We sell parts for model cars and helicopters online and need a fast, strong, standard-size digital steering servo under our own brand. Most of our servo returns are stripped gears, burnt-out motors and water inside.

1. Stall torque of 16 kg cm (1.57 N m) at 7.4 V and 1.81 N m at 8.4 V. Unloaded, 60 degrees in 0.06 s at 7.4 V.
2. A lasting load of 0.52 N m in still air at 25 °C. It must work from -10 to 50 °C.
3. Travel of at least 50 degrees each way.
4. It must drop into a standard bay. The opening is 41.5 x 21 mm, relieved for the lead at the output end. Four mounting holes of 4.3 mm lie on 48 x 10 mm, and the output axis is 10.2 mm from their middle. There is room for 60 mm overall length, 32 mm below the mounting face and 18 mm above it.
5. It takes our 25-tooth, 5.9 mm horns with an M3 screw. Arms are 20 mm long.
6. Supply of 5.0 to 8.4 V from the receiver, through a 300 mm lead with a three-contact JR plug. Command pulses run from 900 to 2100 microseconds at up to 330 Hz.
7. No more than 75 g without the lead.
8. Mud, rain and a dunking: IP67.
9. A jammed linkage must not burn it out.
10. It must survive a 1 m drop in its mailing box.
11. Our repair bench must be able to change any gear with a screwdriver and bare hands.
12. We expect 20,000 a year. This is a premium product: cost matters less than returns.

The maker is a small-gear and machining shop that also moulds plastics. Its finest gear cutter is module 0.3, and its moulds do not place holes to within a few hundredths of a millimetre.

---

**From a small motor to 1.57 N m**

The bay decides almost everything. A motor standing upright in a 21 mm opening can be about 16 mm across once it has walls round it. I choose a coreless motor, 16 x 17.5 mm, because a light rotor matters when every reversal passes through a high ratio. It stalls at 10.2 mN m and 5.5 A, and turns at 37,100 rpm unloaded on 7.4 V. Behind lead and switches it gets about 5.2 A, which gives 9.6 mN m.

With 75% efficiency in greased gears, the torque asks for 1.57 / (0.0096 x 0.75) = 218:1. The speed asks for 167 rpm at the horn, so 37,100 / 167 = 222:1. The two nearly agree, which leaves little freedom. I settle on 223.5:1.

Three stages would need about 6.1:1 each. With an 11-tooth pinion that means a 67-tooth wheel, more than 20 mm across at module 0.3, and no room for walls in a 21 mm opening. So there are four stages: 14:52, 11:51, 11:51 and 15:42. The first three are module 0.3, the finest the shop can cut, and the last is module 0.4. The largest wheel is 17.4 mm across.

Three intermediate gears on three pins in a row would need 8.0 + 9.3 + 9.3 + 11.4 + 8.7 = 46.7 mm, and the opening is 41.5 mm. I therefore fold the train back on itself. The first and third gears share a middle pin, the second gear turns on an end pin, and all axes lie on the long centre line.

**The pin that has no floor**

Folding the train puts the end pin only 0.6 mm from the motor's axis, right above the motor's pinion. The pin cannot go down into the deck there. Instead the deck grows a hood over the pinion, with a 1.2 mm roof, and the end pin stands on that. The second wheel carries a hollow drum, 8.8 mm inside, that drops over the 8.3 mm hood. This costs no extra height.

The middle pin carries the heaviest load. At 1.81 N m the output wheel's pitch radius of 8.4 mm gives 215 N at the teeth. On 4.8 mm of face at module 0.4, with a form factor of 0.3, that is 215 / (4.8 x 0.4 x 0.3) = 370 MPa. The third wheel has it harder: 85 N on 2.4 mm at module 0.3 gives 390 MPa. All gears but the motor's pinion are of case-hardened 16MnCr5, whose teeth last at about 430 MPa one way and 300 MPa reversed. That covers the lasting load, at 110 MPa, but not endless reversals at stall.

The pin is a hardened 1.5 mm dowel, 18 mm long. A 2 mm pin would be stiffer, but it would leave only about 0.35 mm of steel under the 11-tooth pinion's roots, against 0.6 mm now. So I keep 1.5 mm and support it well. Its foot stands 5.6 mm below the top of a brass bush in the deck, and a second bush in the top cover holds its upper end. The third wheel is dished so that the upper bush can reach down into it. I estimate 300 MPa of bending at the lasting load and about 1000 MPa at stall on 8.4 V, still to be tested.

The output gear turns on two 6 x 10 x 2.5 mm ball bearings with their centres 8.2 mm apart. The horn pulls with 1.81 / 0.02 = 91 N. Together with the tooth load, the lower bearing can see about 250 N and the upper 170 N. The static rating for this size is about 220 N, so stall can dent the lower bearing, which needs a type of higher rating.

**Placing axes in plastic**

Deck and both covers are PA6-GF30. At 20,000 a year the hood, bosses and ribs come out of a mould far more cheaply than out of aluminium bar. But a mesh's centres may close by only 0.055 mm, and this shop's moulds do not hold that. The deck and the top cover are therefore moulded, and each then has its pin, bush and bearing seats cut in one set-up on the mill. The bottom cover places no axes and stays as moulded.

Each compound gear is two pieces. The pinion's end is turned down to stubs of teeth, which press into the wheel's round bore and grip like a knurl. The output gear's blank is metal injection moulded, because it has a spline at one end and a blind slot inside the other.

**Getting heat out and keeping water out**

At 0.52 N m the motor draws 1.7 A and loses 5.3 W in the warm winding. With 5 K/W to the can, 0.15 through the adhesive and 12 from case to air, the winding settles at 25 + 5.3 x 17.15 = 116 °C and the case at 89 °C. A nylon middle case would add a wall of about 2 mm over some 550 mm² of can, which at 0.3 W/mK is another 60 K or so. So the middle case is aluminium 6063, sawn from a hollow extrusion, milled and anodised. Heat-conducting adhesive fills the 0.1 mm gap round the can.

Four long screws from below could clamp the whole stack, but then every gear change would also open the seal over the electronics. I give each cover its own four M2 screws into the aluminium. At 0.05 N m each pulls with 125 N and presses the nylon to 25 MPa.

Both case joints use the same 34 x 0.7 mm O-ring, squeezed by a fifth to a quarter. A 1.1 mm cord seals the shaft above the upper bearing, small rings sit under the screw heads, and a rubber grommet grips the lead.

**Feedback, wiring and stops**

A 5 kilohm potentiometer hangs under the deck, in line with the output. Its flats push into a slot that narrows by 1.5 degrees a side, so the feedback has no play. One board lies in the bottom cover, soldered straight to the motor's two tabs. It is to carry a shunt and a thermistor, so that the controller can work out the winding's heat. Three thin wires loop up to the potentiometer, with enough length to lift the board out. The 22 AWG lead leaves at the output end.

The controller limits travel to 58 degrees each way. Behind that, a 2 mm pin in the output wheel meets lugs in the top cover at 90 degrees. Without them the pin could swing into the third wheel.

**Building and opening it**

The first gear slides sideways between the hood and the bearing's post, and the pins drop in after it. Motor and potentiometer are screwed under the deck, and this unit is pressed into the middle case. Grommet, board and bottom cover follow from below. The second gear, lower bearing, output gear, third gear, upper bearing and seals go on from above, then the top cover. The bearings are slip fits with 0.01 mm of play, so after four screws every gear but the motor's pinion comes out by hand. That pinion is pressed on the shaft of a motor bonded into the case.

**Checked against the brief**

- Stall torque: 9.6 mN m x 223.5 x 0.75 = 1.6 N m at 7.4 V. At 8.4 V, 5.9 A gives 1.83 N m. Both pass the target on paper by only 1 to 3%, and the 75% is a guess, so neither is shown; to be tested with the new winding.
- Speed: 37,100 / 223.5 = 166 rpm, or 0.060 s. That is just short of 167 rpm, with nothing in hand for grease drag, so the speed is narrowly missed. The motor needs a winding of fewer turns in thicker wire, which raises speed and torque but also current; how many depends on the drag, to be tested.
- Lasting load: 0.52 N m at 25 °C, by the heat sum above; to be tested. At 50 °C I expect only 0.43 N m. At either load the case is at roughly 90 °C, too hot to touch. So the top cover, which still shows in the bay, has the hot-surface sign moulded on its roof, 13 mm across and 0.5 mm proud so that it can be made out black on black. The instructions must say to let the servo cool before it is handled.
- Cold, down to -10 °C: to be tested.
- Travel: met, 58 degrees each way.
- Bay: met. The body is 40.8 x 20.5 mm at its widest below the ears, 54 mm over the ears, 28 mm below the mounting face and 15.9 mm above, without the horn. Holes and output axis are as given.
- Horn and plug: met, with 25 teeth on 5.9 mm, an M3 thread and a three-contact JR plug on a 300 mm lead. Supply: to be tested, as stall at 8.4 V draws 5.9 A through the lead and plug, and more with the new winding. Pulse timing rests on firmware, which is not part of this design.
- Mass: met, 64 g without the lead's wires.
- IP67: to be tested.
- Jammed linkage: the sensing is planned, and firmware must cut the current after about 2 s of stall. To be tested.
- Drop: ledges 0.3 mm under the board's corners catch it; to be tested.
- Gear change: missed for the motor's pinion, which needs a new motor and case; met for the other four gears, with each wheel and its pressed-in pinion changed as one. For that pinion I make the case a stocked spare, with deck, motor, potentiometer, board, lead and bottom cover fitted, so that the bench only moves the other gears across; that costs a motor and a board per pinion. The buyer has yet to say whether this will do; if not, the pinion needs a fixing that a screwdriver or bare hands can undo, and a deck that lifts off by hand to reach it.
- Volume: the moulds suit 20,000 a year. Cost: not costed.

Three weak spots remain. There is no clutch, so endless full-torque reversals at 8.4 V would tire the middle pin and the teeth of the last two stages. I must ask how many to expect; if a life test falls short, the pin must be thicker, with a larger first pinion, and the gears of the last two stages wider. Free play at the horn is an estimated 0.8 to 1.1 degrees, the price of teeth thinned enough never to bind; whether that is close enough for steering is also a question for the buyer. And the stop lugs are nylon: at full torque the pin presses on them with 1.81 / 0.0064 = 283 N, so they are a last resort and no working stop. Their strength in a hot case is still to be worked out.

Open points, not yet in the model that follows:

- Winding of fewer turns: holds up release.
- Lower bearing of higher rating: likewise.

design.py (build123d, millimetres) builds the pieces and their assembly, and ends with product, the parts list, where each made piece names the folder of its shop programs. Its other words: bodies: what moves as one, the first standing still; joins: how the copies of a body hold; joints: a tree, each at 0 in the pose drawn; couples: gears, screws, belts and cables; cables: drawn only; order: each copy with the way it comes from, and how far; show: about six seconds of the product at work; beside: lies by the product; in_place: wound, tied or threaded where it sits; yearly: how many are made in a year; spec: the ratings, loads, sizes and flows of such a product; drives: what moves each axis; tolerances: datums, sizes and fits that matter, by piece. Part 1 of 2:

FILE: design.py
import math

from build123d import *


COVER_ON = False  # True: the servo as it is sold, with the top cover screwed on

# ---------------------------------------------------------------- case
CASE_L, CASE_W, CORNER_R = 40.7, 20.4, 1.0
BASE_H, CASE_H, CASE_EDGE = 5.4, 17.4, 0.1
CASE_TOP = BASE_H + CASE_H
WALL = 1.5
POCKET_BACK, POCKET_R = -6.5, 3.0  # room for potentiometer and wires
POCKET_CORNER = 5.25  # the corners stay solid for the screws
SCREW_X, SCREW_Y = 17.4, 7.3
SCREW_D, SCREW_PITCH, SCREW_CLEAR = 2.0, 0.4, 2.2
SCREW_CORE, SCREW_TAPPED, SCREW_DRILLED = 1.6, 5.5, 7.0  # M2 from both faces of the middle case
HEAD_D, HEAD_H = 4.0, 1.6  # pan head ISO 7045
CASE_SCREW_L, COVER_SCREW_L = 8, 18
SCREW_TORQUE = 0.05  # N m: 125 N a screw, 25 MPa on the nylon under its head
SCREW_RING = (1.9, 0.5)  # bore and cord; stretched onto the shank
RING_POCKET_D, RING_POCKET_H = 3.1, 0.4
CORD, CORD_BORE = 0.7, 34  # one size of O-ring seals both joints of the case
DRAFT, BORE_DRAFT = 0.6, 0.5
RIB = 0.9

# ---------------------------------------------------------------- gear train: module, teeth, profile shift, backlash
PRESSURE_ANGLE, BACKLASH = 20, 0.02  # off each gear's teeth: the centres of a mesh may close by 0.055
MOTOR_PINION = (0.3, 14, 0.2, 0.05)  # thinned more, for the motor's float in its pilot
FIRST_WHEEL = (0.3, 52, -0.2, BACKLASH)  # module 0.25 is finer than the finest hob
FIRST_PINION, SECOND_WHEEL = (0.3, 11, 0.3, BACKLASH), (0.3, 51, -0.3, BACKLASH)
SECOND_PINION, THIRD_WHEEL = FIRST_PINION, SECOND_WHEEL
THIRD_PINION = (0.4, 15, 0.2, BACKLASH)
OUTPUT_WHEEL = (0.4, 42, -0.2, BACKLASH)  # the hob runs right through, so no thin rim closes the gaps below
STAGES = [(MOTOR_PINION, FIRST_WHEEL), (FIRST_PINION, SECOND_WHEEL), (SECOND_PINION, THIRD_WHEEL), (THIRD_PINION, OUTPUT_WHEEL)]
RATIOS = [wheel[1] / pinion[1] for pinion, wheel in STAGES]  # 223.5 : 1 in all
CENTRES = [pinion[0] * (pinion[1] + wheel[1]) / 2 for pinion, wheel in STAGES]
CENTRE_ZONE, PIN_HOLE_ZONE = 0.03, 0.04  # each axis lies within this diameter in deck and top cover: milled seats, and the deck's drilled holes

OUTPUT_X = 10.2
MIDDLE_X = OUTPUT_X - CENTRES[3]
END_X = MIDDLE_X - CENTRES[2]
MOTOR_X = MIDDLE_X - CENTRES[0]

PIN_D, PIN_BORE, PINION_BORE = 1.5, 1.51, 1.52  # hardened dowels, h6, in the sized bores of the bushes, and of the pinions, which their wheels press a little smaller
STUB_BORE, STUB_BORE_BEYOND = 1.6, 0.2  # the small pinions' thin stubs close further, so there the bore stands clear of the pin
MIDDLE_PIN_L, MIDDLE_PIN_TOP = 18, 36.7  # its foot stands 5.6 deep in the deck; it bends to 300 MPa at the rated torque, and to 850 or 1000 at stall on 7.4 or 8.4 V
END_PIN_L, END_PIN_TOP = 10, 37.1
BUSH_D, BUSH_L, BUSH_MOUTH = 3.5, 1.8, 0.2
STUB_PRESS, SPIGOT_PRESS = 0.04, 0.06  # interference of the pinions' stubs in their wheels, and of the deck in the middle case
BUSH_SEAT_D = 0.99 * BUSH_D  # nylon bears 1 % of stretch
EDGE, LEAD_IN, FILLET = 0.1, 0.3, 0.4

FIRST_Z, FIRST_T, FIRST_PINION_L = 24.3, 0.8, 3.2
SMALL_STUB_D = 3.6  # the pinions' teeth are turned down to this, and grip in the wheel as a knurl
SECOND_Z, SECOND_T = 25.7, 1.3
DRUM_D, DRUM_H, DRUM_CHAMFER = 9.8, 5.4, 0.5
DRUM_BORE, DRUM_WEB = 8.8, 1.6  # the drum is hollow over the deck's hood
SECOND_PINION_Z, SECOND_PINION_L = SECOND_Z + DRUM_H - DRUM_WEB, 5.9
THIRD_PINION_Z, THIRD_PINION_FACE = FIRST_Z + FIRST_PINION_L, 5.5
THIRD_Z, THIRD_T = THIRD_PINION_Z + THIRD_PINION_FACE, 2.4
DISH_D, DISH_FLOOR_D, DISH_DEPTH = 12.6, 11.0, 0.8
THIRD_STUB_D, THIRD_STUB_L = 6.2, THIRD_T - DISH_DEPTH

# ---------------------------------------------------------------- output
OUTPUT_Z, OUTPUT_T = 27.6, 4.8
BEARING_BORE, BEARING_D, BEARING_W = 6, 10, 2.5  # MR106, open
BEARING_PLAY = 0.01  # all four rings slide on by hand; shoulders and the top cover shut them in
JOURNAL_D, SEAT_D = BEARING_BORE - BEARING_PLAY, BEARING_D + BEARING_PLAY
BEARING_INNER_D, BEARING_OUTER_BORE, BALL_D, BALLS = 7.1, 8.9, 1.2, 10
RECESS_H, RELIEF_D, RELIEF_H = 2.6, 8.6, 0.2  # seat of the lower bearing
LOWER_BEARING_Z = OUTPUT_Z + RECESS_H - BEARING_W
NECK_D, NECK_TOP, NECK_FILLET = 6.5, 8.3, 0.5
UPPER_BEARING_Z = OUTPUT_Z + NECK_TOP
SHAFT_RING = (5.8, 1.1)  # stretched onto the shaft
SPLINE_TEETH, SPLINE_D, SPLINE_ROOT_D, SPLINE_LAND = 25, 5.9, 5.3, 0.15  # 25T servo horn spline
SPLINE_L, SPLINE_CHAMFER, SPLINE_RUN_OUT = 4.4, 0.35, 0.4
SPLINE_FROM = NECK_TOP + BEARING_W + SHAFT_RING[1]
OUTPUT_H = SPLINE_FROM + SPLINE_L
HORN_THREAD, HORN_PITCH, HORN_CORE, HORN_SINK_D = 3, 0.5, 2.5, 3.6
HORN_TAPPED, HORN_DRILLED = 5.5, 7.0
SOCKET_L, SOCKET_W, SOCKET_R = 3.6, 2.07, 0.6  # where its funnel ends
SOCKET_TAPER = 1.5  # the slot narrows onto the end of the potentiometer's flats, and grips them without play
SOCKET_TOP, SOCKET_MOUTH = 6.8, 0.4  # the flats find the funnel before the gear meets its bearing
STOP_PIN_D, STOP_PIN_L, STOP_PIN_R = 2, 6, 6.4  # dowel DIN 6325
STOP_HOLE_D, STOP_PIN_DEPTH = 2.02, 2.8  # reamed, left soft and bonded, so that nothing spreads the thin webs beside it
STOP_DRILL_D, STOP_DRILLED = 1.85, 3.3
POSE, TRAVEL = -25, 58  # the stop pin's angle from mid travel; the controller's travel each way

# ---------------------------------------------------------------- deck, measured from the top of the middle case
DECK_L, DECK_W, DECK_R, DECK_T, DECK_EDGE = 38.5, 18.2, 1.5, 1.2, 0.2
POST_TOP, POST_X, POST_Y, POST_R = 2.5, 14.3, 4.1, 0.5
WELL_D, WELL_DEPTH = 16.8, 0.3  # under the first wheel
WELL_L, MIDDLE_BOSS_D, PIN_FLOOR = 15.4, 5.6, 1.0  # the boss carries the middle pin and its bush
PILOT_PLAY = 0.04  # round the motor's boss
END_POST_CLEAR_D, OUTPUT_POST_CLEAR_D = 16.8, 15.0
SPIGOT_H, SKIRT_H, SKIRT_FROM = 0.8, 2.8, -2.0
HOOD_D, HOOD_ROOM, HOOD_TOP, PIN_BOSS_D = 8.3, 3.1, 4.3, 3.6  # bridges the motor's pinion
FOOT_D, FOOT_TOP, SHOULDER_D = 8.6, 3.6, 7.0  # post of the lower bearing
GEAR_ROOM = 0.25
SEAL_GRIP = 0.03  # the upper seal is stretched round the deck

# ---------------------------------------------------------------- bottom cover
RECESS_L, RECESS_W, RECESS_DEPTH, RECESS_R = 5.0, 4.6, 0.9, 1.5
FLOOR, BASE_WALL, HEAD_SEAT = 1.2, 1.7, 2.0
DIMPLE_D, DIMPLE_H = 3, 0.25  # keeps the gate's stub off the base
ROOM_CORNER, LEDGE_CORNER, LEDGE_PLAY = 4.8, 6.8, 0.3  # a ledge under each corner of the board catches it in a knock
LIP_X, LIP_L, LIP_T, LIP_H, LIP_PLAY = (-2, 10.5), 3.0, 0.8, 1.0, 0.05
GROOVE_W, GROOVE_H = 0.8, 0.53

# ---------------------------------------------------------------- top cover, closed, measured from the top of the middle case
COVER_H, ROOF_TOP, ROOF_T = 17.0, 15.9, 1.5  # closed, the roof is 38.7 over the base and the crown 39.8
COVER_PLAY = 0.03  # a side, round the deck; the rim bears on the middle case, and the corner columns on the deck's posts
REBATE_H = 0.55  # milled out of the solid rim; it holds the upper seal, squeezed by 20 %, and is filled to 85 %
SLOPE_L, SLOPE_H = 4.0, 1.4
CROWN_D, SEAT_BOSS_D, HEADROOM = 13.0, 12.8, 13.2  # the stop pin sweeps under the headroom
GLAND_D, GLAND_MOUTH = 7.9, 0.2  # squeezes the shaft's O-ring by 12 %, and is filled to 70 %, or 81 % with the shaft lifted
GLAND_LIP, GLAND_LIP_SLOPE = 0.25, 0.15  # keeps the ring in
BUSH_BOSS_D, BUSH_PROUD, PIN_ROOM = 5.6, 0.1, 0.7
COLUMN_R, COVER_HEAD_SEAT = 2.0, 14.3
SIGN_AT, SIGN_R, SIGN_LINE, SIGN_H = (-5.5, -1.9), 7.5, 0.7, 0.5  # hot-surface sign on the roof; it stays below the crown, clear of the horn
EAR_Z, EAR_T, EAR_W, EAR_SPAN, EAR_R = 5.2, 2.5, 18.4, 54, 1.5
EAR_HOLE_D, EAR_PITCH, EAR_SLOT = 4.3, (48, 10), 2.6  # standard servo bay, holes on 48 x 10
GUSSET_L, GUSSET_H, GUSSET_T = 5.0, 2.0, 1.4
LUG_L, LUG_ROOT_L, LUG_Y, LUG_Z, LUG_CORE_D = 3.5, 7.0, 5.2, 10.1, 2.0
CRADLE_R, CRADLE_DEPTH = 1.1, 0.3
OUTPUT_END_PLAY, THIRD_END_PLAY, SECOND_END_PLAY = 0.15, 0.2, 0.3

# ---------------------------------------------------------------- motor, potentiometer, board and lead
MOTOR_D, MOTOR_CAN_L, MOTOR_CAP_D, MOTOR_L = 16, 16.4, 13, 17.5
MOTOR_BORE, MOTOR_EDGE = MOTOR_D + 0.2, 0.3  # heat-conducting adhesive fills the gap between can and middle case
MOTOR_BOSS_D, MOTOR_BOSS_H, MOTOR_SHAFT_D, MOTOR_SHAFT_L, MOTOR_KNURL_D = 5.5, 1, 2, 3.5, 2.03
MOTOR_SCREW_D, MOTOR_SCREW_PITCH, MOTOR_SCREW_L, MOTOR_HEAD_D, MOTOR_SCREW_Y = 1.6, 0.35, 4, 3.0, 6
MOTOR_TAPPED, MOTOR_TAB_Y = 2.8, 4.5
CUP_D, CUP_WALL, CUP_FROM, CUP_TO, AIR_GAP = 14, 0.6, -3.6, -15, 0.2
MOTOR_PINION_L = 2.1
MOTOR_Z = CASE_TOP - SPIGOT_H
POT_W, POT_H, POT_BUSH_D, POT_BUSH_H, POT_SHAFT_D = 10.5, 5.5, 4.5, 3.5, 3
POT_SHAFT_L, POT_FLATS, POT_FLAT_L = 11.8, 2.0, 4.0
POT_TAB_X, POT_TAB_L, POT_TAB_PITCH = 3.5, 1.5, 2.2
POT_SCREW_D, POT_SCREW_L, POT_HEAD_D, POT_HEAD_H, POT_BOSS_D, POT_PILOT = 1.7, 5, 6.0, 0.9, 3.5, 1.45
POT_PLAY = 0.2  # the boss stands so far from the body and ends so far short, so that the head always bears on the body
POT_SCREW_X = OUTPUT_X - (POT_W + POT_BOSS_D) / 2 - POT_PLAY
BOARD_L, BOARD_W, BOARD_T, BOARD_CORNER = 36.6, 15.2, 1.0, 4.0
BOARD_TOP = MOTOR_Z - MOTOR_L
LEAD_PAD_X, POT_PAD_X, LEAD_PAD_PITCH = 13.8, 11.0, 2.5
MOTOR_PAD_HOLE, LEAD_PAD_HOLE, POT_PAD_HOLE = 1.3, 1.0, 0.7
PAD_L, PAD_W, PAD_T, PAD_CORNER, PAD_R = 36, 14.6, 0.2, 5.6, 1
WIRE_D, LEAD_BEND = 1.3, 4.2
POT_WIRE_D, POT_WIRE_BEND, POT_LOOP_X = 0.7, 2.5, 6
NOTCH_W, NOTCH_H = 5.6, 4.0
LEAD_Z = BASE_H + NOTCH_H / 2
GROMMET_FLANGE, GROMMET_LIP, NOSE_L = 0.8, 0.9, 0.6
GROMMET_SQUEEZE, WIRE_HOLE_D, WIRE_WEB = 0.3, 1.1, 0.4
PLUG_L, PLUG_W, PLUG_H, PLUG_PITCH = 14, 7.9, 2.6, 2.54  # JR servo plug
COIL_AT, COIL_R, COIL_TURNS = (12, 28.5), 15.5, 2.25

SCREW_PLACES = [(sx * SCREW_X, sy * SCREW_Y) for sx in (-1, 1) for sy in (-1, 1)]
MOTOR_SCREW_PLACES = [(MOTOR_X, side * MOTOR_SCREW_Y) for side in (-1, 1)]
MOTOR_PADS = [(MOTOR_X, side * MOTOR_TAB_Y) for side in (-1, 1)]
LEAD_PADS = [(LEAD_PAD_X, k * LEAD_PAD_PITCH) for k in (-1, 0, 1)]
POT_PADS = [(POT_PAD_X, k * POT_TAB_PITCH) for k in (-1, 0, 1)]
UP = (Align.CENTER, Align.CENTER, Align.MIN)
DOWN = (Align.CENTER, Align.CENTER, Align.MAX)
RIGHT, LEFT = (Align.MIN, Align.CENTER), (Align.MAX, Align.CENTER)


# ================================================================ shared outlines
def tip_d(gear):
    module, teeth, shift, _ = gear
    return module * (teeth + 2 + 2 * shift)


def root_d(gear):
    module, teeth, shift, _ = gear
    return module * (teeth - 2.5 + 2 * shift)


def polar(radius, degrees):
    return radius * math.cos(math.radians(degrees)), radius * math.sin(math.radians(degrees))


def tooth_gaps(gear):
    """The gaps between involute teeth, with round roots. A tooth stands on +x."""
    module, teeth, shift, backlash = gear
    angle, pitch_r = math.radians(PRESSURE_ANGLE), module * teeth / 2
    base_r, root_r, out_r = pitch_r * math.cos(angle), root_d(gear) / 2, tip_d(gear) / 2 + 0.02
    thickness = module * (math.pi / 2 + 2 * shift * math.tan(angle)) - backlash

    def flank(radius, side):
        roll = math.acos(min(base_r / radius, 1))
        half_gap = math.pi / teeth - thickness / (2 * pitch_r) - (math.tan(angle) - angle) + (math.tan(roll) - roll)
        return polar(radius, side * math.degrees(half_gap))

    fillet_r = root_r + 0.25 * module
    start_r = max(base_r, fillet_r)
    with BuildSketch(mode=Mode.PRIVATE) as gap:
        with BuildLine():
            ThreePointArc(flank(fillet_r, -1), (root_r, 0), flank(fillet_r, 1))
            for side in (-1, 1):
                if start_r > fillet_r:
                    Line(flank(fillet_r, side), flank(start_r, side))
                ThreePointArc([flank(start_r + share * (out_r - start_r), side) for share in (0, 0.4, 1)])
            Polyline(flank(out_r, -1), (out_r + module, 0), flank(out_r, 1))
        make_face()
    return Sketch([place * gap.face() for place in PolarLocations(0, teeth, start_angle=180 / teeth).local_locations])


def spline_corners():
    """The serrations of the horn's spline, with a land at tip and root."""
    pitch, land = 360 / SPLINE_TEETH, math.degrees(SPLINE_LAND / SPLINE_D)
    tooth = ((SPLINE_D, -land), (SPLINE_D, land), (SPLINE_ROOT_D, (pitch - land) / 2), (SPLINE_ROOT_D, (pitch + land) / 2))
    return [polar(diameter / 2, k * pitch + angle) for k in range(SPLINE_TEETH) for diameter, angle in tooth]


def half_section(points):
    """Half the section of a round piece, from (radius, height) points."""
    with BuildSketch(mode=Mode.PRIVATE) as section:
        with BuildLine():
            Polyline(points, close=True)
        make_face()
    return Plane.XZ * section.face()


def octagon(length, width, corner, radius):
    with BuildSketch(mode=Mode.PRIVATE) as outline:
        Rectangle(length, width)
        chamfer(outline.vertices(), corner)
        fillet(outline.vertices(), radius)
    return outline.sketch


def pocket_outline(inset=0.0):
    """The room beside the motor in the middle case."""
    with BuildSketch(mode=Mode.PRIVATE) as outline:
        with Locations((POCKET_BACK, 0)):
            Rectangle(CASE_L / 2 - WALL - POCKET_BACK, CASE_W - 2 * WALL, align=RIGHT)
        chamfer(outline.vertices().group_by(Axis.X)[-1], POCKET_CORNER)
        fillet(outline.vertices(), POCKET_R)
        if inset:
            offset(amount=-inset)
    return outline.sketch


def cavity_outline(inset=0.0):
    """The pocket and the motor's bore as one opening."""
    with BuildSketch(mode=Mode.PRIVATE) as outline:
        add(pocket_outline(inset))
        with Locations((MOTOR_X, 0)):
            Circle(MOTOR_BORE / 2 - inset)
    return outline.sketch


def deck_outline(grow=0.0):
    with BuildSketch(mode=Mode.PRIVATE) as outline:
        RectangleRounded(DECK_L + 2 * grow, DECK_W + 2 * grow, DECK_R + grow)
    return outline.sketch


def corner_lands(radius):
    """A patch in each corner of the case, rounded about its screw."""
    with BuildSketch(mode=Mode.PRIVATE) as lands:
        with GridLocations(CASE_L, CASE_W, 2, 2):
            RectangleRounded(CASE_L - 2 * (SCREW_X - radius), CASE_W - 2 * (SCREW_Y - radius), radius)
    return lands.sketch


def level(z):
    return Plane.XY.offset(z)


def drill_point(diameter):
    return diameter / 2 / math.tan(math.radians(59))


# ================================================================ case
def make_middle_case():
    with BuildPart() as case:
        with BuildSketch():
            RectangleRounded(CASE_L, CASE_W, CORNER_R)
            add(cavity_outline(), mode=Mode.SUBTRACT)
        extrude(amount=CASE_H)
        chamfer(case.edges().group_by(Axis.Z)[-1], CASE_EDGE)
        with Locations((CASE_L / 2, 0, 0)):  # notch for the grommet
            Box(4 * WALL, NOTCH_W, NOTCH_H, align=UP, mode=Mode.SUBTRACT)
        for face in (level(CASE_H), Plane(origin=(0, 0, 0), x_dir=(1, 0, 0), z_dir=(0, 0, -1))):
            with Locations(face), Locations(*SCREW_PLACES):
                Cylinder(SCREW_D / 2, SCREW_TAPPED, align=DOWN, mode=Mode.SUBTRACT)
                Cylinder(SCREW_CORE / 2, SCREW_DRILLED, align=DOWN, mode=Mode.SUBTRACT)
                with Locations((0, 0, -SCREW_DRILLED)):
                    Cone(0, SCREW_CORE / 2, drill_point(SCREW_CORE), align=DOWN, mode=Mode.SUBTRACT)
    return case.part


def deck_core_pins():
    """What the deck leaves free from below: the room of the motor's pinion, and the potentiometer's bores."""
    with BuildPart(mode=Mode.PRIVATE) as pins:
        for radius, rise, taper in (((MOTOR_BOSS_D + PILOT_PLAY) / 2, -DECK_T - SPIGOT_H, 0), (tip_d(MOTOR_PINION) / 2 + GEAR_ROOM, HOOD_ROOM - DECK_T, DRAFT)):
            with BuildSketch(level(DECK_T)), Locations((MOTOR_X, 0)):
                Circle(radius)
                Rectangle(MIDDLE_X - MOTOR_X - tip_d(FIRST_WHEEL) / 2, 2 * radius, align=RIGHT)
            extrude(amount=rise, taper=taper)
        with Locations((OUTPUT_X, 0, -SPIGOT_H)):
            Cylinder(POT_BUSH_D / 2 + 0.03, POT_BUSH_H + 0.2, align=UP)
        with BuildSketch(level(POT_BUSH_H + 0.2 - SPIGOT_H)), Locations((OUTPUT_X, 0)):
            Circle(POT_SHAFT_D / 2 + 0.2)
        extrude(amount=LOWER_BEARING_Z + BEARING_W - MOTOR_Z - POT_BUSH_H - 0.2, taper=DRAFT)
    return pins.part


SHOULDER_Z, BUSH_FOOT = LOWER_BEARING_Z - CASE_TOP, FIRST_Z - BUSH_L - CASE_TOP
MIDDLE_PIN_FOOT, END_PIN_FOOT = MIDDLE_PIN_TOP - MIDDLE_PIN_L - CASE_TOP, END_PIN_TOP - END_PIN_L - CASE_TOP
PIN_BOSS_TOP = SECOND_PINION_Z - CASE_TOP


def make_gear_deck():
    with BuildPart() as deck:
        extrude(deck_outline(), amount=DECK_T)
        chamfer(deck.edges().group_by(Axis.Z)[-1], DECK_EDGE)

        # Hood over the motor's pinion and post of the lower bearing, both cut back so that the first wheel slides in between
        with BuildSketch(level(DECK_T)):
            with Locations((END_X, 0)):
                Circle(HOOD_D / 2)
            with Locations((MIDDLE_X, 0)):
                Rectangle(tip_d(FIRST_WHEEL) + 2 * GEAR_ROOM, DECK_W, mode=Mode.SUBTRACT)
        extrude(amount=HOOD_TOP - DECK_T, taper=DRAFT)
        for diameter, bottom, top in ((FOOT_D, DECK_T, FOOT_TOP), (SHOULDER_D, FOOT_TOP, SHOULDER_Z)):
            with BuildSketch(level(bottom)):
                with Locations((OUTPUT_X, 0)):
                    Circle(diameter / 2)
                with Locations((MIDDLE_X, 0)):
                    Rectangle(tip_d(FIRST_WHEEL) + 2 * GEAR_ROOM, DECK_W, mode=Mode.SUBTRACT)
            extrude(amount=top - bottom)
        face = deck.faces().filter_by(Plane.XY).group_by(Axis.Z)[1][0]
        fillet([edge for foot in face.inner_wires() for edge in foot.edges()], FILLET)
        with BuildSketch(level(HOOD_ROOM)), Locations((END_X, 0)):
            Circle(PIN_BOSS_D / 2)
        extrude(amount=PIN_BOSS_TOP - HOOD_ROOM, taper=DRAFT)
        with Locations((OUTPUT_X, 0, SHOULDER_Z)):
            Cylinder(JOURNAL_D / 2, BEARING_W, align=UP)
        chamfer(deck.edges().group_by(Axis.Z)[-1], LEAD_IN)

        # Shallow well under the first wheel, which keeps the grease
        with BuildSketch(level(DECK_T)), Locations((MIDDLE_X, 0)):
            Circle(WELL_D / 2)
            Rectangle(WELL_L, WELL_D + 1, mode=Mode.INTERSECT)
            Circle(MIDDLE_BOSS_D / 2, mode=Mode.SUBTRACT)
        extrude(amount=-WELL_DEPTH, mode=Mode.SUBTRACT)

        # Corner posts with rounded ends, which lead the top cover in and bear its columns
        with BuildSketch(level(DECK_T - DECK_EDGE)) as posts:
            add(deck_outline())
            Rectangle(2 * POST_X, DECK_W, mode=Mode.SUBTRACT)
            Rectangle(DECK_L, 2 * POST_Y, align=LEFT, mode=Mode.SUBTRACT)
            with Locations((END_X, 0)):
                Circle(END_POST_CLEAR_D / 2, mode=Mode.SUBTRACT)
            with Locations((OUTPUT_X, 0)):
                Circle(OUTPUT_POST_CLEAR_D / 2, mode=Mode.SUBTRACT)
            fillet([v for v in posts.vertices() if abs(v.X) < SCREW_X or abs(v.Y) < SCREW_Y], POST_R)
        extrude(amount=POST_TOP - DECK_T + DECK_EDGE)
        chamfer(deck.edges().filter_by_position(Axis.Z, POST_TOP - EDGE / 10, POST_TOP + EDGE / 10).filter_by(lambda e: e.bounding_box().size.Z < EDGE), DECK_EDGE)

        # Spigot and skirt that press into the middle case, and ribs that clock the potentiometer
        with BuildSketch():
            add(cavity_outline(-SPIGOT_PRESS / 2))
        extrude(amount=-SPIGOT_H)
        with BuildSketch(level(-SPIGOT_H)):
            add(pocket_outline(-SPIGOT_PRESS / 2))
            add(pocket_outline(RIB), mode=Mode.SUBTRACT)
            with Locations((SKIRT_FROM, 0)):
                Rectangle(CASE_L, CASE_W, align=LEFT, mode=Mode.SUBTRACT)
            with Locations((OUTPUT_X - POT_W / 2, 0)), GridLocations(0, POT_W + RIB + 0.1, 1, 2):
                Rectangle(0.7 * POT_W, RIB, align=RIGHT)
        extrude(amount=SPIGOT_H - SKIRT_H)
        chamfer(deck.edges().group_by(Axis.Z)[0], LEAD_IN)

        # Boss of the middle pin, cut back for the motor, and grown together with the boss of the potentiometer's screw
        with BuildSketch(level(-SPIGOT_H)):
            with Locations((MIDDLE_X, 0)):
                Circle(MIDDLE_BOSS_D / 2)
            with Locations((MOTOR_X + MOTOR_BORE / 2, 0)):
                Rectangle(MIDDLE_BOSS_D, MIDDLE_BOSS_D + 1, align=LEFT, mode=Mode.SUBTRACT)
        extrude(amount=MIDDLE_PIN_FOOT - PIN_FLOOR + SPIGOT_H, taper=DRAFT)
        with BuildSketch(level(-SPIGOT_H)), Locations((POT_SCREW_X, 0)):
            Circle(POT_BOSS_D / 2)
        extrude(amount=POT_PLAY - POT_H, taper=DRAFT)

        add(deck_core_pins(), mode=Mode.SUBTRACT)
        with Locations((POT_SCREW_X, 0, -SPIGOT_H - POT_H)):
            Cylinder(POT_PILOT / 2, POT_SCREW_L + 0.6, align=UP, mode=Mode.SUBTRACT)
        with Locations((MIDDLE_X, 0, BUSH_FOOT)):
            Cylinder(BUSH_SEAT_D / 2, BUSH_L, align=UP, mode=Mode.SUBTRACT)
        with Locations((MIDDLE_X, 0, MIDDLE_PIN_FOOT), (END_X, 0, END_PIN_FOOT)):
            Cylinder(PIN_D / 2, END_PIN_L, align=UP, mode=Mode.SUBTRACT)
        with Locations(level(DECK_T)), Locations(*MOTOR_SCREW_PLACES):
            CounterSinkHole(MOTOR_SCREW_D / 2 + 0.1, MOTOR_HEAD_D / 2, DECK_T + SPIGOT_H, 90)
        with Locations(level(POST_TOP)), Locations(*SCREW_PLACES):
            Hole(SCREW_CLEAR / 2, POST_TOP)
    return deck.part


def make_bottom_cover():
    ledge = BOARD_TOP - BOARD_T - LEDGE_PLAY
    with BuildPart() as cover:
        with BuildSketch(level(BASE_H)):
            RectangleRounded(CASE_L, CASE_W, CORNER_R)
        extrude(amount=-BASE_H, taper=DRAFT)
        with BuildSketch(), GridLocations(CASE_L, CASE_W, 2, 2):
            RectangleRounded(2 * RECESS_L, 2 * RECESS_W, RECESS_R)
        extrude(amount=RECESS_DEPTH, mode=Mode.SUBTRACT)
        Cone(DIMPLE_D / 2, DIMPLE_D / 2 - DIMPLE_H, DIMPLE_H, align=UP, mode=Mode.SUBTRACT)

        # Room for the board, with a ledge in each corner
        with BuildSketch(level(BASE_H)):
            add(octagon(CASE_L - 2 * BASE_WALL, CASE_W - 2 * BASE_WALL, ROOM_CORNER, 1))
        extrude(amount=ledge - BASE_H, mode=Mode.SUBTRACT)
        with BuildSketch(level(ledge)):
            add(octagon(CASE_L - 2 * BASE_WALL, CASE_W - 2 * BASE_WALL, LEDGE_CORNER, 1))
        extrude(amount=FLOOR - ledge, taper=DRAFT, mode=Mode.SUBTRACT)
        fillet(cover.edges().filter_by_position(Axis.Z, FLOOR - EDGE, FLOOR + EDGE), FILLET)

        # Four ribs rise past the rim and centre the cover in the middle case
        with BuildSketch(level(BASE_H)) as ribs:
            with Locations(*[(x, side * (CASE_W / 2 - WALL - LIP_PLAY - LIP_T / 2)) for x in LIP_X for side in (-1, 1)]):
                Rectangle(LIP_L, LIP_T)
        extrude(amount=FLOOR - BASE_H, taper=-DRAFT)
        extrude(ribs.sketch, amount=LIP_H)
        chamfer(cover.edges().group_by(Axis.Z)[-1], LEAD_IN)

        # Groove of the lower seal, and screw seats with a pocket for the sealing ring
        with BuildSketch(level(BASE_H)):
            RectangleRounded(CASE_L - BASE_WALL + GROOVE_W, CASE_W - BASE_WALL + GROOVE_W, DECK_R + GROOVE_W / 2)
            RectangleRounded(CASE_L - BASE_WALL - GROOVE_W, CASE_W - BASE_WALL - GROOVE_W, DECK_R - GROOVE_W / 2, mode=Mode.SUBTRACT)
        extrude(amount=-GROOVE_H, mode=Mode.SUBTRACT)
        with Locations(*SCREW_PLACES):
            Cylinder(HEAD_D / 2 + 0.1, HEAD_SEAT, align=UP, mode=Mode.SUBTRACT)
            Cylinder(RING_POCKET_D / 2, HEAD_SEAT + RING_POCKET_H, align=UP, mode=Mode.SUBTRACT)
            Cylinder(SCREW_CLEAR / 2, BASE_H, align=UP, mode=Mode.SUBTRACT)
    return cover.part


def cover_bush_feet():
    """Where the top cover's two bushes end, just over their gears."""
    return [(END_X, SECOND_PINION_Z + SECOND_PINION_L + SECOND_END_PLAY - CASE_TOP), (MIDDLE_X, THIRD_Z + THIRD_STUB_L + THIRD_END_PLAY - CASE_TOP)]


def stop_lugs():
    """Two cored buttresses, each with a cradle that takes the stop pin a quarter turn from mid travel."""
    face = OUTPUT_X - STOP_PIN_D / 2
    with BuildSketch(mode=Mode.PRIVATE) as lugs:
        with Locations((face + CRADLE_DEPTH, 0)):
            Polygon((0, LUG_Y), (0, CASE_W / 2), (-LUG_ROOT_L, CASE_W / 2), (-LUG_L, LUG_Y), align=None)
        with Locations((face + CRADLE_R, STOP_PIN_R)):
            Circle(CRADLE_R, mode=Mode.SUBTRACT)
        with Locations((face - LUG_L + LUG_CORE_D / 2, (LUG_Y + CASE_W / 2) / 2)):
            Circle(LUG_CORE_D / 2, mode=Mode.SUBTRACT)
        mirror(about=Plane.XZ)
    return lugs.sketch


SEAT_FLOOR = UPPER_BEARING_Z + BEARING_W + OUTPUT_END_PLAY - CASE_TOP


def top_cover_room():
    """The inside of the top cover: gear room, columns with their screw holes, lugs, seal rebate, bearing seat, gland and bush seats."""
    ceiling = ROOF_TOP - ROOF_T
    with BuildPart(mode=Mode.PRIVATE) as room:
        with BuildSketch(level(POST_TOP)) as seat:
            add(deck_outline(COVER_PLAY))
        extrude(amount=ceiling - POST_TOP, taper=DRAFT)
        for x, diameter, foot in [(OUTPUT_X, SEAT_BOSS_D, HEADROOM)] + [(x, BUSH_BOSS_D, foot + BUSH_PROUD) for x, foot in cover_bush_feet()]:
            with Locations((x, 0, foot)):
                Cylinder(diameter / 2, ceiling - foot, align=UP, mode=Mode.SUBTRACT)
        fillet(room.faces().sort_by(Axis.Z)[-1].edges(), FILLET)
        with BuildSketch(Plane.XZ), Locations((-CASE_L / 2, ceiling)):
            Polygon((0, -SLOPE_H), (SLOPE_L, 0), (0, 0), align=None)
        extrude(amount=CASE_W, both=True, mode=Mode.SUBTRACT)

        # A solid column under each screw's head; beside the output wheel it is cut back to a channel
        for radius, foot in ((COLUMN_R, POST_TOP), (HEAD_D / 2 + 0.1 + RIB, HEADROOM)):
            with BuildSketch(level(foot)):
                add(corner_lands(radius))
            extrude(amount=ceiling - foot, taper=-DRAFT, mode=Mode.SUBTRACT)
        with BuildSketch(level(COVER_HEAD_SEAT)), Locations(*SCREW_PLACES):
            Circle(SCREW_CLEAR / 2)
        extrude(amount=POST_TOP - COVER_HEAD_SEAT, taper=-BORE_DRAFT)
        with BuildSketch(level(LUG_Z)):
            with Locations((OUTPUT_X, 0)):
                Circle(tip_d(OUTPUT_WHEEL) / 2 + GEAR_ROOM)
            for side in (-1, 1):
                with Locations(Location((SCREW_X, side * SCREW_Y), math.degrees(math.atan2(side * SCREW_Y, SCREW_X - OUTPUT_X)))):
                    Rectangle(2 * COLUMN_R, SCREW_CLEAR, align=LEFT)
        extrude(amount=POST_TOP - LUG_Z, taper=-BORE_DRAFT)
        with BuildSketch(level(LUG_Z)):
            add(stop_lugs())
        extrude(amount=ceiling - LUG_Z, mode=Mode.SUBTRACT)
        extrude(seat.sketch, amount=-POST_TOP)
        extrude(deck_outline(GROOVE_W), amount=REBATE_H)

        with Locations((OUTPUT_X, 0)):
            add(revolve(half_section([
                (0, HEADROOM), (SEAT_D / 2 + LEAD_IN, HEADROOM), (SEAT_D / 2, HEADROOM + LEAD_IN), (SEAT_D / 2, SEAT_FLOOR),
                (GLAND_D / 2 + GLAND_MOUTH, SEAT_FLOOR), (GLAND_D / 2, SEAT_FLOOR + GLAND_MOUTH), (GLAND_D / 2, COVER_H - EDGE - GLAND_LIP_SLOPE),
                (GLAND_D / 2 - GLAND_LIP, COVER_H - EDGE), (GLAND_D / 2 - GLAND_LIP, COVER_H), (0, COVER_H)]), Axis.Z, mode=Mode.PRIVATE))
        for (x, foot), pin_top in zip(cover_bush_feet(), (END_PIN_TOP, MIDDLE_PIN_TOP)):
            with Locations((x, 0, foot)):
                Cylinder(BUSH_SEAT_D / 2, BUSH_L, align=UP)
                Cylinder(PIN_D / 2 + 2 * EDGE, pin_top + PIN_ROOM - CASE_TOP - foot, align=UP)
    return room.part


def hot_surface_sign():
    """Three wavy lines over a bar, in a triangle."""
    wave = [(0.25 * math.sin(step * math.pi / 4), 0.325 * step - 0.7) for step in range(9)]
    with BuildSketch(mode=Mode.PRIVATE) as sign:
        with Locations(SIGN_AT):
            Polygon(*[polar(SIGN_R, angle) for angle in (90, 210, 330)], align=None)
            Polygon(*[polar(SIGN_R - 2 * SIGN_LINE, angle) for angle in (90, 210, 330)], align=None, mode=Mode.SUBTRACT)
            with Locations((0, -1.8)):
                Rectangle(5.5, SIGN_LINE)
            with GridLocations(2 * SIGN_LINE, 0, 3, 1):
                Polygon(*[(x + SIGN_LINE / 2, y) for x, y in wave], *[(x - SIGN_LINE / 2, y) for x, y in reversed(wave)], align=None)
    return sign.sketch


def make_top_cover():
    swell = EAR_Z * math.tan(math.radians(DRAFT))  # the rim is flush with the middle case
    with BuildPart() as cover:
        with BuildSketch(level(EAR_Z)) as parting:
            RectangleRounded(CASE_L + 2 * swell, CASE_W + 2 * swell, CORNER_R + swell)
        extrude(amount=ROOF_TOP - EAR_Z, taper=DRAFT)
        extrude(parting.sketch, amount=-EAR_Z, taper=DRAFT)
        with BuildSketch(Plane.XZ), Locations((-CASE_L / 2, ROOF_TOP)):
            Polygon((0, -SLOPE_H), (SLOPE_L, 0), (0, 0), align=None)
        extrude(amount=CASE_W, both=True, mode=Mode.SUBTRACT)
        with BuildSketch(level(ROOF_TOP)), Locations((OUTPUT_X, 0)):
            Circle(CROWN_D / 2 + 1)
        extrude(amount=COVER_H - ROOF_TOP, taper=45)
        with BuildSketch(level(ROOF_TOP)):
            add(hot_surface_sign())
        extrude(amount=SIGN_H)

        with BuildSketch(level(EAR_Z)):
            RectangleRounded(EAR_SPAN, EAR_W, EAR_R)
            with GridLocations(*EAR_PITCH, 2, 2):
                Circle(EAR_HOLE_D / 2, mode=Mode.SUBTRACT)
            with GridLocations(EAR_SPAN, EAR_PITCH[1], 2, 2):
                Rectangle(EAR_SPAN - EAR_PITCH[0], EAR_SLOT, mode=Mode.SUBTRACT)
        extrude(amount=EAR_T)
        with BuildSketch(Plane.XZ), Locations((0, EAR_Z + EAR_T)):
            Polygon((-CASE_L / 2 - GUSSET_L, 0), (CASE_L / 2 + GUSSET_L, 0), (CASE_L / 2 - 0.5, GUSSET_H), (0.5 - CASE_L / 2, GUSSET_H), align=None)
        extrude(amount=GUSSET_T / 2, both=True)

        with BuildSketch(level(COVER_HEAD_SEAT)):
            add(corner_lands(HEAD_D / 2 + 0.1))
        extrude(amount=ROOF_TOP - COVER_HEAD_SEAT, taper=-DRAFT, mode=Mode.SUBTRACT)
        add(top_cover_room(), mode=Mode.SUBTRACT)
        with Locations(level(COVER_HEAD_SEAT)), Locations(*SCREW_PLACES):
            Cylinder(RING_POCKET_D / 2, RING_POCKET_H, align=DOWN, mode=Mode.SUBTRACT)
    return cover.part


def make_lead_grommet():
    """Drawn free: the case's notch and the bottom cover squeeze its neck onto the three wires, which seals and grips them."""
    with BuildPart() as grommet:
        with BuildSketch(Plane.YZ):
            Rectangle(NOTCH_W + GROMMET_SQUEEZE, NOTCH_H + GROMMET_SQUEEZE)
        extrude(amount=-BASE_WALL)
        with BuildSketch(Plane.YZ.offset(-BASE_WALL)):
            Rectangle(NOTCH_W + GROMMET_SQUEEZE, 2 * (LEAD_Z - BOARD_TOP))
        extrude(amount=-GROMMET_FLANGE)
        with BuildSketch(Plane.YZ):
            RectangleRounded(NOTCH_W + 2 * GROMMET_LIP, NOTCH_H + 2 * GROMMET_LIP, 1.5)
        extrude(amount=GROMMET_FLANGE)
        with BuildSketch(Plane.YZ.offset(GROMMET_FLANGE)):
            RectangleRounded(NOTCH_W + 0.6, NOTCH_H, 1.2)
        extrude(amount=NOSE_L, taper=10)
        with BuildSketch(Plane.YZ):
            with GridLocations(WIRE_D, 0, 3, 1):
                Circle(WIRE_HOLE_D / 2)
            Rectangle(2 * WIRE_D, WIRE_WEB)
        extrude(amount=2 * WALL, both=True, mode=Mode.SUBTRACT)
    return grommet.part


def make_insulating_pad():
    """Self-adhesive film under the board's parts."""
    with BuildPart() as pad:
        extrude(octagon(PAD_L, PAD_W, PAD_CORNER, PAD_R), amount=PAD_T)
    return pad.part


def make_control_board():
    """The bare board, with its parts' side up; it is fitted face down."""
    with BuildPart() as board:
        with BuildSketch():
            Rectangle(BOARD_L, BOARD_W)
            chamfer(vertices(), BOARD_CORNER)
            for places, hole in ((MOTOR_PADS, MOTOR_PAD_HOLE), (LEAD_PADS, LEAD_PAD_HOLE), (POT_PADS, POT_PAD_HOLE)):
                with Locations(*places):
                    Circle(hole / 2, mode=Mode.SUBTRACT)
        extrude(amount=BOARD_T)
    return board.part


# ================================================================ gears
def make_motor_pinion():
    with BuildPart() as pinion:
        with BuildSketch():
            Circle(tip_d(MOTOR_PINION) / 2)
            add(tooth_gaps(MOTOR_PINION), mode=Mode.SUBTRACT)
            Circle(MOTOR_SHAFT_D / 2, mode=Mode.SUBTRACT)
        extrude(amount=MOTOR_PINION_L)
    return pinion.part


def pinion_profile(gear, length, stub_d, stub_l):
    """From the bore at the stub's end, along the outside to the bore at the far end."""
    stub_r, tip_r = (stub_d + STUB_PRESS) / 2, tip_d(gear) / 2
    return [(PINION_BORE / 2, 0), (stub_r - EDGE, 0), (stub_r, EDGE), (stub_r, stub_l), (tip_r, stub_l), (tip_r, length), (PINION_BORE / 2, length)]


def stub_pinion(gear, length, stub_d, stub_l, relief_l):
    with BuildPart() as pinion:
        revolve(half_section(pinion_profile(gear, length, stub_d, stub_l)), Axis.Z)
        extrude(tooth_gaps(gear), amount=length, dir=(0, 0, 1), mode=Mode.SUBTRACT)
        if relief_l:
            Cylinder(STUB_BORE / 2, relief_l, align=UP, mode=Mode.SUBTRACT)
            with Locations((0, 0, relief_l)):
                Cone(STUB_BORE / 2, 0, drill_point(STUB_BORE), align=UP, mode=Mode.SUBTRACT)
    return pinion.part


FIRST_PINION_SIZES = (FIRST_PINION, FIRST_PINION_L, SMALL_STUB_D, FIRST_T, FIRST_T + STUB_BORE_BEYOND)
SECOND_PINION_SIZES = (SECOND_PINION, SECOND_PINION_L, SMALL_STUB_D, DRUM_WEB, DRUM_WEB + STUB_BORE_BEYOND)
THIRD_PINION_SIZES = (THIRD_PINION, THIRD_PINION_FACE + THIRD_STUB_L, THIRD_STUB_D, THIRD_STUB_L, 0)


def make_first_pinion():
    return stub_pinion(*FIRST_PINION_SIZES)


def make_second_pinion():
    return stub_pinion(*SECOND_PINION_SIZES)


def make_third_pinion():
    return stub_pinion(*THIRD_PINION_SIZES)


def make_first_wheel():
    with BuildPart() as wheel:
        with BuildSketch():
            Circle(tip_d(FIRST_WHEEL) / 2)
            add(tooth_gaps(FIRST_WHEEL), mode=Mode.SUBTRACT)
            Circle(SMALL_STUB_D / 2, mode=Mode.SUBTRACT)
        extrude(amount=FIRST_T)
    return wheel.part


def make_second_wheel():
    with BuildPart() as wheel:
        Cylinder(DRUM_D / 2, DRUM_H, align=UP)
        chamfer(wheel.edges().sort_by(Axis.Z)[-1], DRUM_CHAMFER)
        with BuildSketch():
            Circle(tip_d(SECOND_WHEEL) / 2)
            add(tooth_gaps(SECOND_WHEEL), mode=Mode.SUBTRACT)
        extrude(amount=SECOND_T)
        Cylinder(DRUM_BORE / 2, DRUM_H - DRUM_WEB, align=UP, mode=Mode.SUBTRACT)
        Cylinder(SMALL_STUB_D / 2, DRUM_H, align=UP, mode=Mode.SUBTRACT)
    return wheel.part


def make_third_wheel():
    with BuildPart() as wheel:
        with BuildSketch():
            Circle(tip_d(THIRD_WHEEL) / 2)
            add(tooth_gaps(THIRD_WHEEL), mode=Mode.SUBTRACT)
            Circle(THIRD_STUB_D / 2, mode=Mode.SUBTRACT)
        extrude(amount=THIRD_T)
        with Locations((0, 0, THIRD_T)):
            Cone(DISH_FLOOR_D / 2, DISH_D / 2, DISH_DEPTH, align=DOWN, mode=Mode.SUBTRACT)
    return wheel.part


def socket():
    """The tapered slot for the potentiometer's flats, with a funnel at its mouth."""
    throat = RECESS_H + RELIEF_H + SOCKET_MOUTH
    with BuildPart(mode=Mode.PRIVATE) as slot:
        with BuildSketch(level(RECESS_H + RELIEF_H)):
            RectangleRounded(SOCKET_L + 2 * SOCKET_MOUTH, SOCKET_W + 2 * SOCKET_MOUTH, SOCKET_R + SOCKET_MOUTH)
        extrude(amount=SOCKET_MOUTH, taper=45)
        with BuildSketch(level(throat)):
            RectangleRounded(SOCKET_L, SOCKET_W, SOCKET_R)
        extrude(amount=SOCKET_TOP - throat, taper=SOCKET_TAPER)
    return slot.part


def make_output_gear():
    with BuildPart() as gear:
        with BuildSketch(level(SPLINE_FROM)):
            Polygon(*spline_corners(), align=None)
        extrude(amount=SPLINE_L)
        with Locations((0, 0, OUTPUT_H)):  # chamfer on the spline's end
            Cone(SPLINE_D / 2 - SPLINE_CHAMFER + SPLINE_L, SPLINE_D / 2 - SPLINE_CHAMFER, SPLINE_L, align=DOWN, mode=Mode.INTERSECT)
        with Locations((0, 0, SPLINE_FROM)):  # the serrations run out on a cone, which leads bearing and O-ring onto the journal
            Cone(JOURNAL_D / 2, JOURNAL_D / 2 - SPLINE_RUN_OUT, SPLINE_RUN_OUT, align=UP)
        Cylinder(JOURNAL_D / 2, SPLINE_FROM, align=UP)
        Cylinder(NECK_D / 2, NECK_TOP, align=UP)
        with BuildSketch():
            Circle(tip_d(OUTPUT_WHEEL) / 2)
            add(tooth_gaps(OUTPUT_WHEEL), mode=Mode.SUBTRACT)
        extrude(amount=OUTPUT_T)
        fillet(gear.edges().filter_by(GeomType.CIRCLE).filter_by_position(Axis.Z, OUTPUT_T - EDGE, OUTPUT_T + EDGE).sort_by(SortBy.LENGTH)[-1], NECK_FILLET)
        with Locations((STOP_PIN_R, 0, OUTPUT_T)):
            Cylinder(STOP_HOLE_D / 2, STOP_PIN_DEPTH, align=DOWN, mode=Mode.SUBTRACT)
        with Locations((STOP_PIN_R, 0, OUTPUT_T - STOP_DRILLED)):
            Cylinder(STOP_DRILL_D / 2, STOP_DRILLED, align=UP, mode=Mode.SUBTRACT)
            Cone(0, STOP_DRILL_D / 2, drill_point(STOP_DRILL_D), align=DOWN, mode=Mode.SUBTRACT)

        # Seat of the lower bearing, and the socket for the potentiometer's flats
        Cylinder(SEAT_D / 2, RECESS_H, align=UP, mode=Mode.SUBTRACT)
        Cone(SEAT_D / 2 + LEAD_IN, SEAT_D / 2 - EDGE, LEAD_IN + EDGE, align=UP, mode=Mode.SUBTRACT)
        Cylinder(RELIEF_D / 2, RECESS_H + RELIEF_H, align=UP, mode=Mode.SUBTRACT)
        add(socket(), mode=Mode.SUBTRACT)

        # M3 for the horn's screw
        with Locations((0, 0, OUTPUT_H)):
            CounterSinkHole(HORN_THREAD / 2, HORN_SINK_D / 2, HORN_TAPPED, 90)
            Cylinder(HORN_CORE / 2, HORN_DRILLED, align=DOWN, mode=Mode.SUBTRACT)
        with Locations((0, 0, OUTPUT_H - HORN_DRILLED)):
            Cone(0, HORN_CORE / 2, drill_point(HORN_CORE), align=DOWN, mode=Mode.SUBTRACT)
    return gear.part


def make_pin_bush():
    with BuildPart() as bush:
        Cylinder(BUSH_D / 2, BUSH_L, align=UP)  # knurled to hold in the nylon, drawn plain
        Cylinder(PIN_BORE / 2, BUSH_L, align=UP, mode=Mode.SUBTRACT)
        chamfer(bush.edges().filter_by(GeomType.CIRCLE), BUSH_MOUTH)
    return bush.part


# ================================================================ bought parts
def make_dowel(diameter, length):
    with BuildPart() as pin:
        Cylinder(diameter / 2, length, align=UP)
        chamfer(pin.edges().filter_by(GeomType.CIRCLE), diameter / 10)
    return pin.part


def make_o_ring(bore, cord):
    with BuildPart() as ring:
        Torus((bore + cord) / 2, cord / 2)
    return ring.part


def case_seal(length, width, radius, cord):
    """An O-ring laid round a rectangle, drawn unsqueezed; the sizes are those of its centre line."""
    with BuildPart() as seal:
        with BuildSketch(mode=Mode.PRIVATE) as course:
            RectangleRounded(length, width, radius)
        with BuildSketch(Plane.YZ), Locations((width / 2, 0)):
            Circle(cord / 2)
        sweep(path=course.wire())
    return seal.part


def make_upper_case_seal():
    grow = CORD / 2 - SEAL_GRIP
    return case_seal(DECK_L + 2 * grow, DECK_W + 2 * grow, DECK_R + grow, CORD)


def make_lower_case_seal():
    return case_seal(CASE_L - BASE_WALL, CASE_W - BASE_WALL, DECK_R, CORD)


def cross_recess(top, span):
    with BuildPart(mode=Mode.PRIVATE) as cross:
        for plane in (Plane.XZ, Plane.YZ):
            with BuildSketch(plane), Locations((0, top)):
                Polygon((-span / 2, 0), (-span / 6, -0.4 * span), (span / 6, -0.4 * span), (span / 2, 0), align=None)
            extrude(amount=0.11 * span, both=True)
    return cross.part


def make_pan_screw(diameter, length, head_d=HEAD_D, head_h=HEAD_H):
    with BuildPart() as screw:
        Cylinder(head_d / 2, head_h, align=UP)
        fillet(screw.edges().sort_by(Axis.Z)[-1], head_h / 2)
        Cylinder(diameter / 2, length, align=DOWN)
        chamfer(screw.edges().sort_by(Axis.Z)[0], diameter / 8)
        add(cross_recess(head_h, diameter), mode=Mode.SUBTRACT)
    return screw.part


def make_motor_screw():
    with BuildPart() as screw:
        Cylinder(MOTOR_SCREW_D / 2, MOTOR_SCREW_L, align=DOWN)
        Cone(MOTOR_SCREW_D / 2, MOTOR_HEAD_D / 2, (MOTOR_HEAD_D - MOTOR_SCREW_D) / 2, align=DOWN)
        add(cross_recess(0, 2), mode=Mode.SUBTRACT)
    return screw.part


BALL_CIRCLE_R = (BEARING_INNER_D + BEARING_OUTER_BORE) / 4


def make_bearing_inner_ring():
    with BuildPart() as ring:  # balls and cage are drawn as one with it
        with BuildSketch():
            Circle(BEARING_INNER_D / 2)
            Circle(BEARING_BORE / 2, mode=Mode.SUBTRACT)
        extrude(amount=BEARING_W)
        chamfer(ring.edges().filter_by(GeomType.CIRCLE), EDGE)
        with BuildSketch(level(BEARING_W / 2)):
            Circle(BALL_CIRCLE_R + 0.25)
            Circle(BALL_CIRCLE_R - 0.25, mode=Mode.SUBTRACT)
        extrude(amount=0.15, both=True)
        with Locations((0, 0, BEARING_W / 2)), PolarLocations(BALL_CIRCLE_R, BALLS):
            Sphere(BALL_D / 2, rotation=(0, 0, 90))
    return ring.part


def make_bearing_outer_ring():
    with BuildPart() as ring:
        with BuildSketch():
            Circle(BEARING_D / 2)
            Circle(BEARING_OUTER_BORE / 2, mode=Mode.SUBTRACT)
        extrude(amount=BEARING_W)
        chamfer(ring.edges().filter_by(GeomType.CIRCLE), EDGE)
        with Locations((0, 0, BEARING_W / 2)):
            Torus(BALL_CIRCLE_R, BALL_D / 2 + 0.01, mode=Mode.SUBTRACT)
    return ring.part

def rotor_profile(gap):
    """The coreless winding, a cup on its shaft, grown by a gap."""
    shaft_r, cup_r = MOTOR_SHAFT_D / 2 + gap / 10, CUP_D / 2
    return [(0, 1 - MOTOR_L - gap), (shaft_r, 1 - MOTOR_L - gap), (shaft_r, CUP_TO - gap), (cup_r + gap, CUP_TO - gap), (cup_r + gap, CUP_FROM + gap),
            (cup_r - CUP_WALL - gap, CUP_FROM + gap), (cup_r - CUP_WALL - gap, CUP_TO + 1 + gap), (shaft_r, CUP_TO + 1 + gap), (shaft_r, MOTOR_SHAFT_L), (0, MOTOR_SHAFT_L)]


def make_motor_stator():  # magnet, brushes and bearings are drawn as one with the can
    with BuildPart() as can:
        Cylinder(MOTOR_D / 2, MOTOR_CAN_L, align=DOWN)
        chamfer(can.edges().filter_by(GeomType.CIRCLE), MOTOR_EDGE)
        Cylinder(MOTOR_CAP_D / 2, MOTOR_L, align=DOWN)
        Cylinder(MOTOR_BOSS_D / 2, MOTOR_BOSS_H, align=UP)
        revolve(half_section(rotor_profile(AIR_GAP)), Axis.Z, mode=Mode.SUBTRACT)
        with GridLocations(0, 2 * MOTOR_SCREW_Y, 1, 2):
            Cylinder(MOTOR_SCREW_D / 2, MOTOR_TAPPED, align=DOWN, mode=Mode.SUBTRACT)
        with Locations((0, 0, -MOTOR_L)), GridLocations(0, 2 * MOTOR_TAB_Y, 1, 2):
            Box(1.1, 0.3, BOARD_T + 0.7, align=DOWN)
    return can.part


def make_thermal_adhesive():
    """The film that leads the motor's heat into the middle case, wherever the bore wraps the can."""
    with BuildPart() as film:
        with BuildSketch(level(-MOTOR_EDGE)):
            Circle(MOTOR_BORE / 2)
            Circle(MOTOR_D / 2, mode=Mode.SUBTRACT)
            with Locations((POCKET_BACK - MOTOR_X, 0)):
                Rectangle(MOTOR_D, CASE_W, align=RIGHT, mode=Mode.SUBTRACT)
        extrude(amount=2 * MOTOR_EDGE - MOTOR_CAN_L)
    return film.part


def make_motor_rotor():
    with BuildPart() as rotor:
        revolve(half_section(rotor_profile(0)), Axis.Z)
        with Locations((0, 0, MOTOR_SHAFT_L)):  # the shaft's knurled end, drawn plain at its crests
            Cylinder(MOTOR_KNURL_D / 2, MOTOR_PINION_L, align=DOWN)
    return rotor.part


def make_potentiometer_body():  # without track and wiper
    with BuildPart() as body:
        with BuildSketch():
            RectangleRounded(POT_W, POT_W, 1)
        extrude(amount=-POT_H)
        Cylinder(POT_BUSH_D / 2, POT_BUSH_H, align=UP)
        with Locations((0, 0, 1 - POT_H)):
            Cylinder(POT_SHAFT_D / 2 + 0.02, POT_H + POT_BUSH_H, align=UP, mode=Mode.SUBTRACT)
        with Locations((POT_TAB_X, 0, -POT_H)), GridLocations(0, POT_TAB_PITCH, 1, 3):
            Box(0.3, 1, POT_TAB_L, align=DOWN)
    return body.part


def make_potentiometer_shaft():
    with BuildPart() as shaft:
        with Locations((0, 0, POT_SHAFT_L)):
            Cylinder(POT_SHAFT_D / 2, POT_SHAFT_L + POT_H - 1, align=DOWN)
            with GridLocations(0, POT_FLATS + 1, 1, 2):
                Box(POT_SHAFT_D, 1, POT_FLAT_L, align=DOWN, mode=Mode.SUBTRACT)
        chamfer(shaft.edges().group_by(Axis.Z)[-1], LEAD_IN)
    return shaft.part


def make_servo_plug():
    """The wires enter at x = 0; two bevelled edges key it."""
    with BuildPart() as plug:
        Box(PLUG_L, PLUG_W, PLUG_H, align=(Align.MIN, Align.CENTER, Align.MIN))
        chamfer(plug.edges().filter_by(Axis.X).group_by(Axis.Z)[0], 0.6)
        with BuildSketch(Plane.YZ.offset(PLUG_L)), Locations((0, PLUG_H / 2)), GridLocations(PLUG_PITCH, 0, 3, 1):
            Rectangle(1, 1)
        extrude(amount=-6, mode=Mode.SUBTRACT)
        with Locations((7, 0, PLUG_H)), GridLocations(0, PLUG_PITCH, 1, 3):
            Box(3, 1.5, 0.4, align=DOWN, mode=Mode.SUBTRACT)
    return plug.part


# ================================================================ assembly
def meshed(gear, angle, mate, toward):
    """The angle at which mate's teeth fall into the gaps of gear, which stands at angle; toward is the way from gear to mate."""
    return (toward + 180 + 180 / mate[1] + (toward - angle) * gear[1] / mate[1]) % (360 / mate[1])


def at(x, z, angle=0.0, y=0.0):
    return Location((x, y, z), (0, 0, angle))


FACE_DOWN = Location((0, 0, 0), (180, 0, 0))
FIRST_ANGLE, SECOND_ANGLE, SECOND_PINION_ANGLE = 0, -112, -127
COVER_AT = at(0, CASE_TOP) if COVER_ON else at(-54, 0, 65)
COVER_HEAD_Z = COVER_HEAD_SEAT if COVER_ON else COVER_SCREW_L
PLUG_AT = Location((COIL_AT[0] - 4, COIL_AT[1] - 4.5, 0))


def lead_wire(k):
    """Wire k (-1, 0, 1) of the 300 mm lead: from its pad through the grommet, coiled behind the case, to the plug."""
    y, wall = k * WIRE_D, CASE_L / 2
    points = [((LEAD_PAD_X, k * LEAD_PAD_PITCH, BOARD_TOP), (0.33, -0.35 * k, 1)),
              ((wall - BASE_WALL - GROMMET_FLANGE, y, LEAD_Z), (1, 0, 0)),
              ((wall + GROMMET_FLANGE + NOSE_L, y, LEAD_Z), (1, 0, 0)),
              ((wall + GROMMET_FLANGE + NOSE_L + LEAD_BEND, y + LEAD_BEND, LEAD_Z + y), (0, 1, 0.2 * k))]
    steps = round(4 * COIL_TURNS)
    for step in range(steps + 1):
        x, y = polar(COIL_R - k * WIRE_D, 90 * step)
        z = WIRE_D / 2 + 1.5 * WIRE_D * (steps - step) / 4
        points.append(((COIL_AT[0] + x, COIL_AT[1] + y, z), (*polar(1, 90 * step + 90), 0)))
    entry = (PLUG_AT * Location((0, k * PLUG_PITCH, PLUG_H / 2))).position
    turn = (COIL_AT[1] + COIL_R - k * WIRE_D - entry.Y) / 2
    points += [((entry.X - turn, entry.Y + turn, WIRE_D / 2), (0, -1, 0)), (tuple(entry), (1, 0, 0))]
    return [["case", list(point), list(way)] for point, way in points]


def potentiometer_wire(k):
    """From its tab to its pad, in a loop that lets the board be lifted out."""
    tab_x, tab_z, bend = OUTPUT_X + POT_TAB_X, MOTOR_Z - POT_H - POT_TAB_L, POT_WIRE_BEND
    high, low = tab_z - bend, BOARD_TOP + bend
    points = [(tab_x, tab_z, 0, -1), (tab_x - bend, high, -1, 0), (POT_LOOP_X, high, -1, 0), (POT_LOOP_X - (high - low) / 2, (high + low) / 2, 0, -1),
              (POT_LOOP_X, low, 1, 0), (POT_PAD_X - bend, low, 1, 0), (POT_PAD_X, BOARD_TOP, 0, -1)]
    return [["case", [x, k * POT_TAB_PITCH, z], [dx, 0, dz]] for x, z, dx, dz in points]


if __name__ == "__main__":
    bush, inner_ring, outer_ring, screw_ring = make_pin_bush(), make_bearing_inner_ring(), make_bearing_outer_ring(), make_o_ring(*SCREW_RING)
    case_screw, cover_screw, motor_screw = make_pan_screw(SCREW_D, CASE_SCREW_L), make_pan_screw(SCREW_D, COVER_SCREW_L), make_motor_screw()
    output = at(OUTPUT_X, OUTPUT_Z, POSE)
    assembly = Compound(children=[
        at(0, BASE_H) * make_middle_case(),  # Middle case-1
        at(0, CASE_TOP) * make_gear_deck(),  # Gear deck-1
        at(0, 0) * make_bottom_cover(),  # Bottom cover-1
        at(0, FLOOR) * make_insulating_pad(),  # Insulating pad-1
        at(0, CASE_TOP + CORD / 2) * make_upper_case_seal(),  # Upper case seal-1
